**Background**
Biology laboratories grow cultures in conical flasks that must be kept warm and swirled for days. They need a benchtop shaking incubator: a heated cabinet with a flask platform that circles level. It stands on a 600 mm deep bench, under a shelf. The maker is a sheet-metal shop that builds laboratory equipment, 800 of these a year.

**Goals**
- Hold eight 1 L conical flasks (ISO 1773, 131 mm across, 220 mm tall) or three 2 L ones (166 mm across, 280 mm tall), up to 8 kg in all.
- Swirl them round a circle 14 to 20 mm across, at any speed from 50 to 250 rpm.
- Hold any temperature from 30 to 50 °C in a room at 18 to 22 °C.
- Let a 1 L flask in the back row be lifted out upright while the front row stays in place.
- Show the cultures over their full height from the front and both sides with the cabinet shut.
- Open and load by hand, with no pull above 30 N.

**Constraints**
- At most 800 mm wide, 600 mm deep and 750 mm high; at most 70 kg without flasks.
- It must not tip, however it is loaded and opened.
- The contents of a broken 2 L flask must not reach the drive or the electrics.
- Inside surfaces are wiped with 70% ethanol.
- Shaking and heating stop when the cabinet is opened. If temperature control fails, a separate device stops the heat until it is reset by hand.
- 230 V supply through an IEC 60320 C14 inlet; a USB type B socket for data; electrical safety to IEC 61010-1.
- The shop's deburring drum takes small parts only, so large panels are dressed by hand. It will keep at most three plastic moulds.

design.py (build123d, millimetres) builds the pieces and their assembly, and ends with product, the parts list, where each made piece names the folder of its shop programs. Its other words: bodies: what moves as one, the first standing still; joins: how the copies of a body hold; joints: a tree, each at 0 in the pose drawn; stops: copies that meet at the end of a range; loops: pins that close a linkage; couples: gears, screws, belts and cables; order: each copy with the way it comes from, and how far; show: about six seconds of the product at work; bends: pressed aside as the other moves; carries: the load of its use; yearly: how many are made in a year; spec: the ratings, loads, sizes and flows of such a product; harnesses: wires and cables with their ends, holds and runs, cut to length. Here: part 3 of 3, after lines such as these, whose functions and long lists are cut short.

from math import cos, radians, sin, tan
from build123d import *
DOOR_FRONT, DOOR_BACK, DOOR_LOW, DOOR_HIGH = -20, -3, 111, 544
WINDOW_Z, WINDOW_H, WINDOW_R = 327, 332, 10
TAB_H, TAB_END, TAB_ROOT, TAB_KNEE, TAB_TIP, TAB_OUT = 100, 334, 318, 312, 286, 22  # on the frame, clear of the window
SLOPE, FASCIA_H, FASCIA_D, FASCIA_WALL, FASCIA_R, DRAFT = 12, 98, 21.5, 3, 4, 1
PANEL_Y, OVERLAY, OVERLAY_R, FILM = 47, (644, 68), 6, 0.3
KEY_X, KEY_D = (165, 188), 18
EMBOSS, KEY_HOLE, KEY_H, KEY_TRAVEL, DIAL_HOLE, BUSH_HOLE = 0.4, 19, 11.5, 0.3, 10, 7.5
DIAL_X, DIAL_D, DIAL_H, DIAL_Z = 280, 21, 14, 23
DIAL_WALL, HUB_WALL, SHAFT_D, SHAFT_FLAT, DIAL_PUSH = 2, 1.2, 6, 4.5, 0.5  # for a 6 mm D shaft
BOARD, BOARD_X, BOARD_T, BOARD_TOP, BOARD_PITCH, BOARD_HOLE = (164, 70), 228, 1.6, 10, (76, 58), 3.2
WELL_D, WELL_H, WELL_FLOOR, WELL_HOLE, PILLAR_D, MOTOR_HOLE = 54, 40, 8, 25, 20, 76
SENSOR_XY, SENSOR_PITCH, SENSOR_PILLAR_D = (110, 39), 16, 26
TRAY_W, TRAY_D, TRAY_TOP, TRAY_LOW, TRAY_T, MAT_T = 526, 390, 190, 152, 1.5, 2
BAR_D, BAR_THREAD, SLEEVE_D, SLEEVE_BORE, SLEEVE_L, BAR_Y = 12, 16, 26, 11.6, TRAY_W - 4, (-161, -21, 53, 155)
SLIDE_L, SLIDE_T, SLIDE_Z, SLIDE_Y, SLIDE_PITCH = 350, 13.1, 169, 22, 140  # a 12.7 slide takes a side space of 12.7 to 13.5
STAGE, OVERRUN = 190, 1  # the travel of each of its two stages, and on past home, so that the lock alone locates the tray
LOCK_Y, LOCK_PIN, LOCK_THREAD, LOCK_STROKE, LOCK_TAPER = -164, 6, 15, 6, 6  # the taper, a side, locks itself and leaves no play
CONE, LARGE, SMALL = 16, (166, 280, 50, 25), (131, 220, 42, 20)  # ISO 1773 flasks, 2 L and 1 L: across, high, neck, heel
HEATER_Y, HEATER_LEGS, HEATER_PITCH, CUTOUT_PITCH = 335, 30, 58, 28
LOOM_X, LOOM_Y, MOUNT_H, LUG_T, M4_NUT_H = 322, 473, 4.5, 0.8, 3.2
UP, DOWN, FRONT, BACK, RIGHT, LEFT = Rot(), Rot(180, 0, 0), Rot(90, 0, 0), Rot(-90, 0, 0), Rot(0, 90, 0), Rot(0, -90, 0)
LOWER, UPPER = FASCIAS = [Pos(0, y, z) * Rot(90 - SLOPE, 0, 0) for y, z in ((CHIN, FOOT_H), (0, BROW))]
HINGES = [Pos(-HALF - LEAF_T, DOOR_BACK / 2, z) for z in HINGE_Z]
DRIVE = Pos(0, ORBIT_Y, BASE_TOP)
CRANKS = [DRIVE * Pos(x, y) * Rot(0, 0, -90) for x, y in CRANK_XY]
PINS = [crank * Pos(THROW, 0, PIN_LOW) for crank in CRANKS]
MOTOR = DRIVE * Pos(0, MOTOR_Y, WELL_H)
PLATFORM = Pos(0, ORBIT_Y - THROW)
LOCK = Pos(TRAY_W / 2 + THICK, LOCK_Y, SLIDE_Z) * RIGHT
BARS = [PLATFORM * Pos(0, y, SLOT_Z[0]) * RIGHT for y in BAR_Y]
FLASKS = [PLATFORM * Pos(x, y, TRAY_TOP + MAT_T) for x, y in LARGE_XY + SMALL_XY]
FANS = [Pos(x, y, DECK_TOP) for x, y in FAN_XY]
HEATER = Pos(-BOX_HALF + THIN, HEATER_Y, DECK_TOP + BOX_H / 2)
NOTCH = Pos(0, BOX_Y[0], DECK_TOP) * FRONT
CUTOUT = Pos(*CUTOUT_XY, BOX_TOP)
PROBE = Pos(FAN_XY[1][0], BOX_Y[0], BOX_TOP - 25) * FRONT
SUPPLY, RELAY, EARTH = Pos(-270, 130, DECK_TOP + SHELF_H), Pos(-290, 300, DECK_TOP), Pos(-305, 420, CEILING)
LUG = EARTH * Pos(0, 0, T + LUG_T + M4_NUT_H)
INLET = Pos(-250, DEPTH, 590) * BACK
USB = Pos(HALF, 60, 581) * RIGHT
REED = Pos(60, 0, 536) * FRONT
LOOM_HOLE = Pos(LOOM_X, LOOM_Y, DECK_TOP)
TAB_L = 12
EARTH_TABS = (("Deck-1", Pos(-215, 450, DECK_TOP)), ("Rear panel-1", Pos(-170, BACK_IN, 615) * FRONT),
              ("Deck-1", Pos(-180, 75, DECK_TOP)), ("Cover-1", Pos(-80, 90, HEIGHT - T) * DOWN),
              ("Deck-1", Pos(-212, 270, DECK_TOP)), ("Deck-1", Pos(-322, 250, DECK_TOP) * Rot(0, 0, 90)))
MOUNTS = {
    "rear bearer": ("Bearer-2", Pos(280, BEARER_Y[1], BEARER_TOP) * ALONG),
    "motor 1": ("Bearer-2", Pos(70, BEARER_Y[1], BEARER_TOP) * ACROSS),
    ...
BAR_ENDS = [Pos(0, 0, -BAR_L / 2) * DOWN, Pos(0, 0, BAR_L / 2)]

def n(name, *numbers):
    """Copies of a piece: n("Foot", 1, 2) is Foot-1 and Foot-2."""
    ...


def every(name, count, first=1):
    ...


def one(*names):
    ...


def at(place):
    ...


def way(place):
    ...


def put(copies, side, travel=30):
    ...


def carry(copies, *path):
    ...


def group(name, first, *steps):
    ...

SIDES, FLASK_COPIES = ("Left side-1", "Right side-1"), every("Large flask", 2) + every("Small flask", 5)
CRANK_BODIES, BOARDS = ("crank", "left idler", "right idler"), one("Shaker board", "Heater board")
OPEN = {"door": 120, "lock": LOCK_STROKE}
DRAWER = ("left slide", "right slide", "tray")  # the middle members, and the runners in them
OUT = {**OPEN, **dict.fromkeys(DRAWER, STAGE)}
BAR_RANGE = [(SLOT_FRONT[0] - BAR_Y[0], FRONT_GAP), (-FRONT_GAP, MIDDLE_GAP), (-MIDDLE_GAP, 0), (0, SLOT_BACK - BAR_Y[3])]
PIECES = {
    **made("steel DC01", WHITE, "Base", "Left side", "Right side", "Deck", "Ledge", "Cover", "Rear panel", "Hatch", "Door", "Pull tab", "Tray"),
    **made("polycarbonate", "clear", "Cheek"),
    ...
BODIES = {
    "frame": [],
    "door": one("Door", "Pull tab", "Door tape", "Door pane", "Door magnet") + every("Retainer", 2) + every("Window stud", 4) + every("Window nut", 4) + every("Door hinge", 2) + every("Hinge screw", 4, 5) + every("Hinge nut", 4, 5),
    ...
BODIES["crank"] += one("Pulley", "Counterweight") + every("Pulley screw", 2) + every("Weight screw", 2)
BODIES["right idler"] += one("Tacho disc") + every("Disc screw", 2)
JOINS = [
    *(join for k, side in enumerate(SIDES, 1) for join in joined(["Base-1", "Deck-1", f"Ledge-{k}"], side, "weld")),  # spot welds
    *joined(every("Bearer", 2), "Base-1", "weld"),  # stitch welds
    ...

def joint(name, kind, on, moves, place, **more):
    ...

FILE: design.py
DRAW, LOCKED = PLATFORM * Pos(0, SLIDE_Y, SLIDE_Z) * FRONT, one("Lock pin", "Lock bush")
JOINTS = [
    joint("door", "hinge", "frame", "door", HINGES[0] * DOWN, range=[0, 180], holds_by=["Catch magnet-1", "Door-1"]),
    joint("motor", "hinge", "frame", "rotor", MOTOR),
    *(joint(body, "hinge", "frame", body, crank) for body, crank in zip(CRANK_BODIES, CRANKS)),
    joint("orbit", "hinge", "crank", "table", PINS[0]),
    joint("left slide", "slide", "table", "left slide", DRAW, range=[0, STAGE], after=OPEN, holds_by=LOCKED),
    joint("right slide", "slide", "table", "right slide", DRAW, range=[0, STAGE], after={**OPEN, "left slide": STAGE}),
    joint("tray", "slide", "left slide", "tray", DRAW, range=[-OVERRUN, STAGE], after=OPEN, holds_by=LOCKED),
    joint("lock", "slide", "tray", "lock", PLATFORM * LOCK, range=[0, LOCK_STROKE], after={"door": 120}, holds_by=["Lock pin-1", "Lock body-1"]),
    *(joint(f"bar {k}", "slide", "tray", f"bar {k}", Pos(bar.position) * BACK, range=span, after={f"knob {2 * k - 1}": 360, f"knob {2 * k}": 360}, holds_by=[f"Hand knob-{2 * k}", "Cheek-2"]) for k, (bar, span) in enumerate(zip(BARS, BAR_RANGE), 1)),
    *(joint(f"knob {2 * k + e + 1}", "screw", f"bar {k + 1}", f"knob {2 * k + e + 1}", bar * end, range=[0, 13 * 360], pitch=1, comes_out=True) for k, bar in enumerate(BARS) for e, end in enumerate(BAR_ENDS)),
    *(joint(f"flask {k}", "slide", "tray", f"flask {k}", flask, range=[0, 460], loose=True, after={**OUT, "bar 1": BAR_RANGE[0][0], "bar 2": 30}) for k, flask in enumerate(FLASKS[:3], 1)),
    *(joint(f"key {2 * k + e + 1}", "slide", "frame", f"key {2 * k + e + 1}", face * Pos(x, PANEL_Y, FASCIA_D) * DOWN, range=[0, KEY_TRAVEL], holds_by=[f"Key-{2 * k + e + 1}", f"Key switch-{2 * k + e + 1}"]) for k, face in enumerate(FASCIAS) for e, x in enumerate(KEY_X)),
    *(joint(f"dial {k}", "turn-slide", "frame", f"dial {k}", face * Pos(DIAL_X, PANEL_Y, DIAL_Z), range=[-DIAL_PUSH, 0], holds_by=[f"Encoder shaft-{k}", f"Encoder-{k}"]) for k, face in enumerate(FASCIAS, 1)),
]


def panel_steps(k):
    face, keys = FASCIAS[k - 1], (2 * k - 1, 2 * k)
    return [
        group(f"board {k}", [BOARDS[k - 1]], put(n("LED display", k), face), put(n("Encoder", k) + n("Encoder shaft", k), face), *(put(n("Key switch", j) + n("Key", j), face) for j in keys)),
        group(f"panel {k}", n("Fascia", k), put(n("Lens", k), face), put([f"@board {k}"], face * DOWN, 45), put(every("Board screw", 6, 6 * k - 5), face * DOWN), *(put(n(name, k), face) for name in ("Encoder seal", "Overlay", "Dial"))),
        put([f"@panel {k}"], face, 40),
        put(every("Fascia screw", 4, 4 * k - 3), face * DOWN, 16),
    ]


def rings(seat, *numbers):
    return n(f"{seat} bearing outer", *numbers) + n(f"{seat} bearing inner", *numbers)


def crank_steps(k):
    return [
        group(f"crank {k}", n("Eccentric", k), put(n("Well cap", k), DOWN, 45), put(rings("Upper", k), DOWN, 45), put(n("Journal circlip", k), DOWN, 35)),
        group(f"cup {k}", n("Bearing cup", k), put(rings("Pin", k), UP)),
    ]


def window_steps(k):
    out = [(3 - 2 * k) * 60, 0, 0]
    return [*(carry(copies, out, [0, -450, 0]) for copies in (n("Side tape", k), n("Side pane", k), every("Retainer", 2, 2 * k + 1))), carry(every("Window nut", 4, 4 * k + 1), out, [0, -450, 0])]


ORDER = [
    group("base", one("Base"), put(every("Foot nut", 4) + every("Hatch nut", 6), UP), put(every("Rear nut", 3), FRONT, 10), put(every("Bearer", 2), UP)),
    group("deck", one("Deck"), put(every("Cover nut", 4) + every("Panel nut", 8, 7) + one("Earth stud"), DOWN, 20), put(every("Rear nut", 3, 4), FRONT, 10), put(n("Earth tab", 1, 3, 5, 6), UP)),
    *(group(f"ledge {k}", n("Ledge", k), put(n("Panel nut", 2 * k - 1, 2 * k), DOWN)) for k in (1, 2)),
    group("side 1", one("Left side"), put(every("Window stud", 4, 5) + every("Hinge nut", 4), RIGHT), put(["@ledge 1"], RIGHT)),
    group("side 2", one("Right side"), put(every("Window stud", 4, 9), LEFT), put(every("Catch nut", 2), BACK), put(["@ledge 2"], LEFT)),
    {"put": ["@base"]}, put(["@side 1"], LEFT, 40), put(["@side 2"], RIGHT, 40), put(["@deck"], UP, 40),
    put(every("Foot", 4), DOWN), put(one("Drip seal"), LOWER),
    *panel_steps(1), *panel_steps(2),
    *crank_steps(1), *crank_steps(2), *crank_steps(3),
    group("pulley", one("Pulley"), put(one("Counterweight"), DOWN), put(every("Weight screw", 2), UP)),
    group("motor", one("Motor", "Motor shaft"), put(one("Motor plate"), UP, 35), put(every("Motor screw", 4), UP), put(one("Motor pulley"), UP), put(one("Set screw"), RIGHT, 12)),
    group("drive", one("Drive base"),
          # Each bearing is pressed by its tight ring: the lower one alone, the upper one by a fork on the well cap
          *(step for k in (1, 2, 3) for step in (put(rings("Lower", k), UP, 40), put([f"@crank {k}"], UP, 45))), put(every("Well screw", 6), UP, 12),
          put(["@pulley"], UP, 60), put(every("Pulley screw", 2), UP), put(one("Tacho disc"), UP), put(every("Disc screw", 2), UP),
          carry(one("Tacho sensor"), [0, -15, 0], [0, 0, 45]), put(every("Sensor screw", 2), UP, 10),
          put(["@motor"], UP, 80), put(every("Tension washer", 2), UP), put(every("Tension screw", 2), UP), {"put": one("Belt"), "in_place": "wound"},  # led round both pulleys and butt-welded; a new one goes in the same way
          *(put([f"@cup {k}"], UP) for k in (1, 2, 3)), put(every("Pin circlip", 3), UP), put(one("Drive plate"), UP), put(every("Cup screw", 9), UP)),
    carry(["@drive"], [0, 0, 25], [0, 480, 0]), put(every("Bed screw", 4), DOWN, 15), carry(every("Tie mount", 6), [0, 0, 30], [0, 0, 100]),
    put(one("Hatch"), DOWN, 10), put(every("Hatch screw", 6), DOWN, 10),
    group("liner", one("Liner"), put(every("Floor collar", 4), UP), put(n("Panel nut", 5, 6), DOWN, 10), put(one("Back insulation") + every("Tie mount", 2, 7), BACK)),
    put(["@liner"], BACK, 500), carry(n("Panel screw", 1, 2), [0, 0, 25], [60, 0, 0], [0, -450, 0]), carry(n("Panel screw", 3, 4), [0, 0, 25], [-60, 0, 0], [0, -450, 0]), put(n("Panel screw", 5, 6), UP),
    put(one("Loom grommet"), UP, 10), put(every("Post", 4), UP, 60),
    *window_steps(1), *window_steps(2),
    group("supply", one("Supply shelf"), put(one("Power supply"), UP), put(every("Supply screw", 2), DOWN, 16)),
    put(["@supply"], UP, 130), put(n("Panel screw", 11, 12), UP),
    put(every("Fan", 2) + one("Heater relay", "Toothed washer") + every("Tie mount", 10, 9), UP, 130),
    put(every("Fan screw", 8), DOWN, 16), put(every("Relay screw", 2), UP),
    *(put([copy], UP) for copy in ("Earth nut-1", "Earth lug-1", "Toothed washer-2", "Earth nut-2")),
    put(one("Reed switch"), FRONT, 35), carry(one("Reed nut"), [0, 70, 0], [0, 0, 120]),
    group("rest", one("Heater rest"), put(n("Box nut", 3, 4), DOWN)),
    group("air box", one("Air box"), put(one("Probe nut"), BACK), put(n("Box nut", 1, 2) + one("Edge grommet"), DOWN), put(one("Temperature probe"), FRONT, 65),
          carry(one("Heater"), [16, 0, 0], [0, 0, -60]), put(every("Heater screw", 2), LEFT), carry(["@rest"], [20, 0, 0], [0, 0, -75]),
          put(one("Thermal cut-out"), UP), put(every("Box screw", 4), UP), put(one("Top insulation"), UP)),
    put(["@air box"], UP, 130), put(every("Panel screw", 4, 7), UP, 12),
    group("rear", one("Rear panel"), put(n("Earth tab", 2) + every("Inlet nut", 2), FRONT), put(n("Cover nut", 5), RIGHT, 10), put(n("Cover nut", 6), LEFT, 10), put(one("Mains inlet"), BACK), put(every("Inlet screw", 2), BACK)),
    put(["@rear"], BACK, 40), put(every("Rear screw", 6), BACK),
    group("cover", one("Cover"), put(n("Earth tab", 4), DOWN), put(one("USB socket"), RIGHT), put(one("USB nut"), LEFT)),
    put(["@cover"], Rot(-SLOPE - 3, 0, 0), 120), put(every("Cover screw", 4), UP), put(n("Cover screw", 5), LEFT), put(n("Cover screw", 6), RIGHT),
    group("carrier", one("Carrier"), put(one("Lock bush"), LEFT),
          *(step for k, (out, back) in enumerate(((LEFT, RIGHT), (RIGHT, LEFT)), 1) for step in (put([f"Slide {member}-{k}" for member in ("rail", "middle", "runner")], out), put(every("Rail screw", 3, 3 * k - 2), back)))),
    carry(["@carrier"], [0, 0, 20], [0, -460, 0]), put(every("Carrier screw", 4), UP),
    group("tray", one("Tray"), put(one("Lock nut"), LEFT), put(one("Mat"), UP)), carry(["@tray"], [0, 0, 45], [0, -460, 0]),
    carry(n("Cheek", 1), [-10, 0, 0], [0, -460, 0]), put(every("Cheek screw", 3), LEFT, 14), carry(n("Cheek", 2), [10, 0, 0], [0, -460, 0]), put(every("Cheek screw", 3, 4), RIGHT, 14),
    put(one("Lock washer"), RIGHT, 22), put(one("Lock body", "Lock pin"), RIGHT, 22),
    *(carry([flask], [0, 0, 5], [0, -450, 0]) for flask in FLASK_COPIES[::-1]),  # the user's own, loaded last with the platform out
    *(step for k in (4, 3, 2, 1) for step in (group(f"bar {k}", n("Bar", k), put(n("Sleeve", k), RIGHT, 530)), carry([f"@bar {k}"], [0, 0, 185], [0, -450, 0]))),
    put(n("Hand knob", 1, 3, 5, 7), LEFT, 16), put(n("Hand knob", 2, 4, 6, 8), RIGHT, 16),
    put(every("Long seal", 2), FRONT), put(every("Short seal", 2), FRONT), put(one("Catch housing", "Catch magnet"), FRONT), put(every("Catch screw", 2), FRONT),
    group("door", one("Door"), put(one("Pull tab"), FRONT), put(every("Window stud", 4), BACK), put(every("Hinge nut", 4, 5), RIGHT), *(put(copies, BACK) for copies in (one("Door tape"), one("Door pane"), every("Retainer", 2), every("Window nut", 4), one("Door magnet")))),
    put(["@door"], FRONT), *(put(n("Case hinge", k) + n("Door hinge", k), LEFT) for k in (1, 2)), put(every("Hinge screw", 8), LEFT),
]


def terminal(on, by, place, out, **more):
    return {"on": on, "by": by, "at": at(place), "out": way(out), **more}


def plugs(board, **references):
    return {name: {"board": board, "ref": reference} for name, reference in references.items()}


def ties(*names):
    places = {name: MOUNTS[name][1] * Pos(0, 0, MOUNT_H + 3) for name in names}
    return {name: {"tie": f"Tie mount-{list(MOUNTS).index(name) + 1}", "at": at(place), "along": way(place * RIGHT)} for name, place in places.items()}


def tied(*via):
    return {"via": via, "cover": "ties"}


def wires(start, end, size, amps, *cores):
    """cores: (net, pin at the start, pin at the end, colour)"""
    return [[net, f"{start}.{a}", f"{end}.{b}", f"{size} {colour}", amps] for net, a, b, colour in cores]


def tab(k):
    place = EARTH_TABS[k - 1][1]
    return terminal(f"Earth tab-{k}", "spade 6.3", place * Pos(0, 0, TAB_L), place)


def bond(name, start, end, *run):
    """One protective conductor, with a terminal of its own at each end."""
    return {"name": name, "after": "Rear screw-6", "ends": {"start": start, "end": end}, "runs": [["start", *run, "end"]], "wires": [["PE", "start.1", "end.1", "0.75 mm2 green-yellow"]]}


X_ROW, Y_ROW, INLINE = {"row": [1, 0, 0]}, {"row": [0, 1, 0]}, {"by": "Micro-Fit 2x2", "at": [LOOM_X - 20, 455, 75], "row": [1, 0, 0]}
POWER = (("+24V", 1, 1, "red"), ("GND", 2, 2, "black"))
HARNESSES = [
    {"name": "Drive", "after": "Tie mount-6",
     "ends": {**plugs("Shaker board-1", power="J1", speed="J2", count="J3", door="J4"),
              "motor": terminal("Motor-1", "lead", MOTOR * Pos(0, 30, -12), BACK, pitch=2, **X_ROW),
              "sensor": terminal("Tacho sensor-1", "lead", DRIVE * Pos(*SENSOR_XY, WELL_H) * Pos(4, 0, 15), RIGHT, pitch=1.5, **Y_ROW),
              "top": {**INLINE, "out": [0, -1, 0], "mates": "Controls.base"}},
     "holds": {**ties("rear bearer", "motor 1", "motor 2", "tacho", "base", "front bearer"), "spread": {"at": [220, 60, 43], "along": [0, -1, 0]}},
     "runs": [tied("top", 65, "rear bearer", 205, "base", 140, "front bearer", 32, "spread"), tied("motor", 95, "motor 1", 135, "motor 2", 240, "base"), ["sensor", 110, "tacho", 115, "base"],
              ["spread", 100, "power"], ["spread", 95, "speed"], ["spread", 95, "count"], ["spread", 105, "door"]],
     "wires": [*wires("top", "power", "AWG20", 2, *POWER), *wires("top", "door", "AWG26", 0.01, ("DOOR", 3, 1, "white"), ("GND", 4, 2, "grey")),
               *wires("speed", "motor", "AWG22", 2, ("FUSED", 1, 1, "red"), ("GND", 2, 2, "black")), *wires("speed", "motor", "AWG26", 0.01, ("SPEED", 3, 3, "blue"), ("PULSES", 4, 4, "yellow")),
               *wires("count", "sensor", "AWG26", 0.02, ("+5V", 1, 1, "orange"), ("TACHO", 2, 2, "green"), ("GND", 3, 3, "black"))]},
    {"name": "Controls", "after": "Reed nut-1",
     "ends": {**plugs("Heater board-1", power="J1", blow1="J2", blow2="J3", heat="J4", sense="J5", door="J7"),
              "dc": terminal("Power supply-1", "ferrule", SUPPLY * Pos(25, 49.5, 12), BACK, pitch=9.5, **X_ROW),
              "coil": terminal("Heater relay-1", "ferrule", RELAY * Pos(0, -29, 17), FRONT, pitch=28, **X_ROW),
              "fan1": terminal("Fan-1", "lead", FANS[0] * Pos(46, -5, 20), RIGHT, pitch=1.5, **Y_ROW),
              "fan2": terminal("Fan-2", "lead", FANS[1] * Pos(-46, -5, 20), LEFT, pitch=1.5, **Y_ROW),
              "probe": terminal("Temperature probe-1", "lead", PROBE * Pos(0, 0, 10), FRONT, pitch=1.5, after="Panel screw-10", **X_ROW),
              "reed": terminal("Reed switch-1", "lead", REED * Pos(0, 0, -28), BACK, pitch=1.5, **X_ROW),
              "base": {**INLINE, "out": [0, 1, 0], "mates": "Drive.top", "fitted_in_place": True}},
     "holds": {**ties("supply", "left", "air box", "middle", "right", "board", "side", "corner", "liner high", "liner low"), "spread": {"at": [205, 75, 545], "along": [0, -0.6, 0.8]}},
     "runs": [["dc", 105, [-225, 215, 538], "supply"], tied("supply", 95, "left", 205, "middle", 105, "right", 170, [175, 135, 526], "side", 240, "corner"),
              ["corner", 170, at(LOOM_HOLE * Pos(0, 0, 10)), at(LOOM_HOLE * Pos(0, 0, -10)), "liner high"], tied("liner high", 250, "liner low", 125, "base"),
              ["coil", 140, "supply"], ["fan1", 55, "air box", 108, at(NOTCH * Pos(0, 2, -4)), at(NOTCH * Pos(0, 2, 4)), "middle"], ["fan2", 55, "air box"], ["probe", 100, "right"], ["reed", 150, "right"],
              ["right", 85, [175, 132, 526], "board", 38, "spread"], ["spread", 90, "power"], ["spread", 90, "blow1"], ["spread", 85, "blow2"], ["spread", 85, "heat"], ["spread", 100, "sense"], ["spread", 120, "door"]],
     "wires": [*wires("dc", "base", "AWG20", 2, *POWER), *wires("dc", "power", "AWG20", 0.4, *POWER),
               *(wire for k in (1, 2) for wire in wires(f"blow{k}", f"fan{k}", "AWG26", 0.13, ("FUSED", 1, 1, "red"), ("FANS", 2, 2, "black"))),
               *wires("heat", "coil", "AWG22", 0.02, ("+5V", 1, 1, "orange"), ("RELAY", 2, 2, "violet")),
               *wires("sense", "probe", "AWG26", 0.01, ("PROBE", 1, 1, "red PTFE"), ("GND", 2, 2, "white PTFE")),
               *wires("reed", "door", "AWG26", 0.01, ("DOOR", 1, 1, "white"), ("GND", 2, 2, "grey")),
               *wires("door", "base", "AWG26", 0.01, ("DOOR", 3, 3, "white"), ("GND", 4, 4, "grey"))]},
    bond("Earth", terminal("Mains inlet-1", "spade 6.3", INLET * Pos(-14, 0, -24), FRONT), terminal("Earth stud-1", "ring M4", LUG * Pos(0, -17, 2), FRONT, drawn="Earth lug-1", row=[0, 0, 1]), 165, [-280, 370, 560]),
    bond("Rear bond", tab(1), tab(2), 130),
    bond("Cover bond", tab(3), tab(4), 220),  # this and the USB lead are plugged in as the cover is lowered
    bond("Heater bond", tab(5), terminal("Heater-1", "spade 6.3", HEATER * Pos(-TAB_L, 0), LEFT), 130),
    bond("Supply bond", tab(6), terminal("Power supply-1", "ferrule", SUPPLY * Pos(-40, 49.5, 12), BACK), 110),
    {"name": "Mains", "after": "Rear screw-6",
     "ends": {"switch": terminal("Mains inlet-1", "spade 6.3", INLET * Pos(10, 0, -24), FRONT, pitch=11, **X_ROW),
              "ac": terminal("Power supply-1", "ferrule", SUPPLY * Pos(-25, 49.5, 12), BACK, pitch=9.5, **X_ROW),
              "relay": terminal("Heater relay-1", "ferrule", RELAY * Pos(0, 29, 17), BACK, pitch=28, **X_ROW),
              "cutout": terminal("Thermal cut-out-1", "flag", CUTOUT * Pos(0, 0, 16), LEFT, pitch=12, **Y_ROW),
              "heater": terminal("Heater-1", "spade 6.3", HEATER * Pos(-12, 0), LEFT, pitch=HEATER_LEGS, **Y_ROW)},
     "holds": ties("inlet", "mains"),
     "runs": [["switch", 95, "inlet"], {"via": ["inlet", 135, "mains", 100, "ac"], "cover": "sleeve"}, ["inlet", 90, "relay"], ["inlet", 95, "heater"], ["inlet", 290, [-205, 345, 610], [-140, 255, 610], "cutout"]],
     "wires": [*wires("switch", "ac", "0.75 mm2", 0.6, ("N", 1, 1, "blue"), ("L", 2, 2, "brown")), ["L", "switch.2", "relay.2", "0.75 mm2 brown", 1.8],
               ["SWITCHED", "relay.1", "cutout.1", "0.75 mm2 brown silicone", 1.8], ["GUARDED", "cutout.2", "heater.1", "0.75 mm2 brown silicone", 1.8],
               ["N", "heater.2", "switch.1", "0.75 mm2 blue silicone", 1.8]]},
    {"name": "USB", "after": "Rear screw-6",
     "ends": {**plugs("Heater board-1", data="J6"), "socket": terminal("USB socket-1", "lead", USB * Pos(0, 0, -22), LEFT)},
     "runs": [["socket", 150, "data"]],
     "cables": [{"kind": "4x0.08 screened USB cable", "d": 3.5, "from": "socket", "to": "data",
                 "cores": [[net, str(pin), str(pin), colour, 0.01] for pin, (net, colour) in enumerate((("VBUS", "red"), ("USB_M", "white"), ("USB_P", "green"), ("GND", "black")), 1)]}]},
]


def act(name, moved, start, end, grip, place, by, curve, source="worked"):
    return {"act": name, "joint": moved, "from": start, "to": end, "grip": grip, "at": at(place), "by": by, "curve": curve, "source": source}


USUAL = "usual values for such a bought unit"
TRAY_GRIP = PLATFORM * Pos(0, TRAY_T - TRAY_D / 2, TRAY_LOW + 8)  # behind the middle of its lip
ACTS = [
    act("door", "door", 0, 120, "Pull tab-1", Pos(TAB_TIP + 10, DOOR_FRONT - TAB_OUT, WINDOW_Z + TAB_H / 2 - 4), ["Catch magnet-1"], [[0, 22], [0.2, 6.5], [0.6, 2], [3, 0.5], [120, 0.5]]),
    act("pull the platform's lock", "lock", 0, LOCK_STROKE, "Lock pin-1", PLATFORM * LOCK * Pos(0, 0, 17), ["the plunger's own spring"], [[0, 10], [LOCK_STROKE, 20]], USUAL),
    act("drawer", "left slide", 0, STAGE, "Tray-1", TRAY_GRIP, [["Slide middle-1", "Slide rail-1"], ["Slide runner-2", "Slide middle-2"]], [[0, 14], [10, 10], [STAGE, 10]], USUAL),
    act("drawer, second stage", "tray", 0, STAGE, "Tray-1", TRAY_GRIP, [["Slide runner-1", "Slide middle-1"], ["Slide runner-2", "Slide middle-2"]], [[0, 10], [STAGE - 5, 10], [STAGE, 16]], USUAL),
    act("loosen a bar's knob", "knob 2", 0, 360, "Hand knob-2", BARS[0] * BAR_ENDS[1] * Pos(0, 0, 17), [["Hand knob-2", "Cheek-2"]], [[0, 600], [15, 20], [360, 10]]),
    act("slide a bar off the flasks", "bar 1", 0, BAR_RANGE[0][0], "Sleeve-1", BARS[0] * Pos(0, SLEEVE_D / 2, 230), ["its weight dragging in the slots"], [[0, 0.6], [BAR_RANGE[0][0], 0.6]]),
    act("lift", "flask 3", 0, 160, "Small flask-1", FLASKS[2] * Pos(0, 0, SMALL[1] - 20), [], [[0, 3], [160, 3]]),
    act("key press", "key 2", 0, KEY_TRAVEL, "Key-2", LOWER * Pos(KEY_X[1], PANEL_Y, BOARD_TOP + KEY_H), ["the switch's own dome", "the film over it"], [[0, 0.5], [0.2, 3], [0.25, 2.3], [KEY_TRAVEL, 4]], USUAL),
    act("knob detent", "dial 1.turn", 0, 15, "Dial-1", LOWER * Pos(DIAL_X, PANEL_Y, DIAL_Z + DIAL_H / 2), ["the encoder's own detent"], [[0, 0], [4, 12], [7.5, 0], [11, -6], [15, 0]], USUAL),
]

product = {
    "name": "Benchtop orbital shaking incubator",
    "yearly": 800,
    "pieces": PIECES,
    "bodies": BODIES,
    "joins": JOINS,
    "joints": JOINTS,
    "loops": [{"between": ["table", body], "at": at(pin), "axis": [0, 0, 1]} for body, pin in zip(CRANK_BODIES[1:], PINS[1:])],
    "couples": [{"follows": "crank", "drive": "motor", "between": ["Pulley-1", "Motor pulley-1"], "belt": "Belt-1"}],
    "stops": [
        {"joint": "door", "at": 0, "between": ["Door-1", "Catch housing-1"]},
        {"joint": "door", "at": 180, "between": ["Door hinge-1", "Case hinge-1"]},
        *({"joint": slide, "at": end, "between": n("Slide middle", k) + n("Slide rail", k)} for k, slide in enumerate(DRAWER[:2], 1) for end in (0, STAGE)),
        *({"joint": "tray", "at": end, "between": ["Slide runner-1", "Slide middle-1"]} for end in (-OVERRUN, STAGE)),
    ],
    "bends": [[seal, "Door pane-1"] for seal in every("Long seal", 2) + every("Short seal", 2)],
    "order": ORDER,
    "harnesses": HARNESSES,
    "carries": [{"on": ["Mat-1"], "newtons": 100}],
    "show": [
        {"move": {"door": 120}, "seconds": 1}, {"move": {"lock": LOCK_STROKE}, "seconds": 0.2}, {"move": dict.fromkeys(DRAWER, STAGE), "seconds": 0.8},
        {"move": dict.fromkeys(DRAWER, 0), "seconds": 0.8}, {"move": {"lock": 0}, "seconds": 0.2}, {"move": {"door": 0}, "seconds": 0.8},
        {"light": True, "move": {"dial 1.turn": -120}, "seconds": 0.5}, {"move": {"motor": 7200}, "seconds": 3, "steady": True},
    ],
    "spec": {
        "size": [699, 542, 642], "grams": 63000,  # over hinges and USB cap, as the case is 675 wide; without flasks
        "volts": 230, "watts": 450, "rpm": 300, "hot": {"Heater-1": 240}, "range_c": [5, 60],
        "meets": ["water", "ethanol"], "wetted": [*one("Liner", "Floor collar", "Mat", "Tray", "Carrier", "Door pane"), *SIDES, *every("Side pane", 2)],  # by spills and wiping; the cheeks are still to be tested with ethanol
        "work": [{"drive": "motor", "by": "motor", "out": "crank", "newtons": 600, "rated": 250}],
        "acts": ACTS,
    },
}
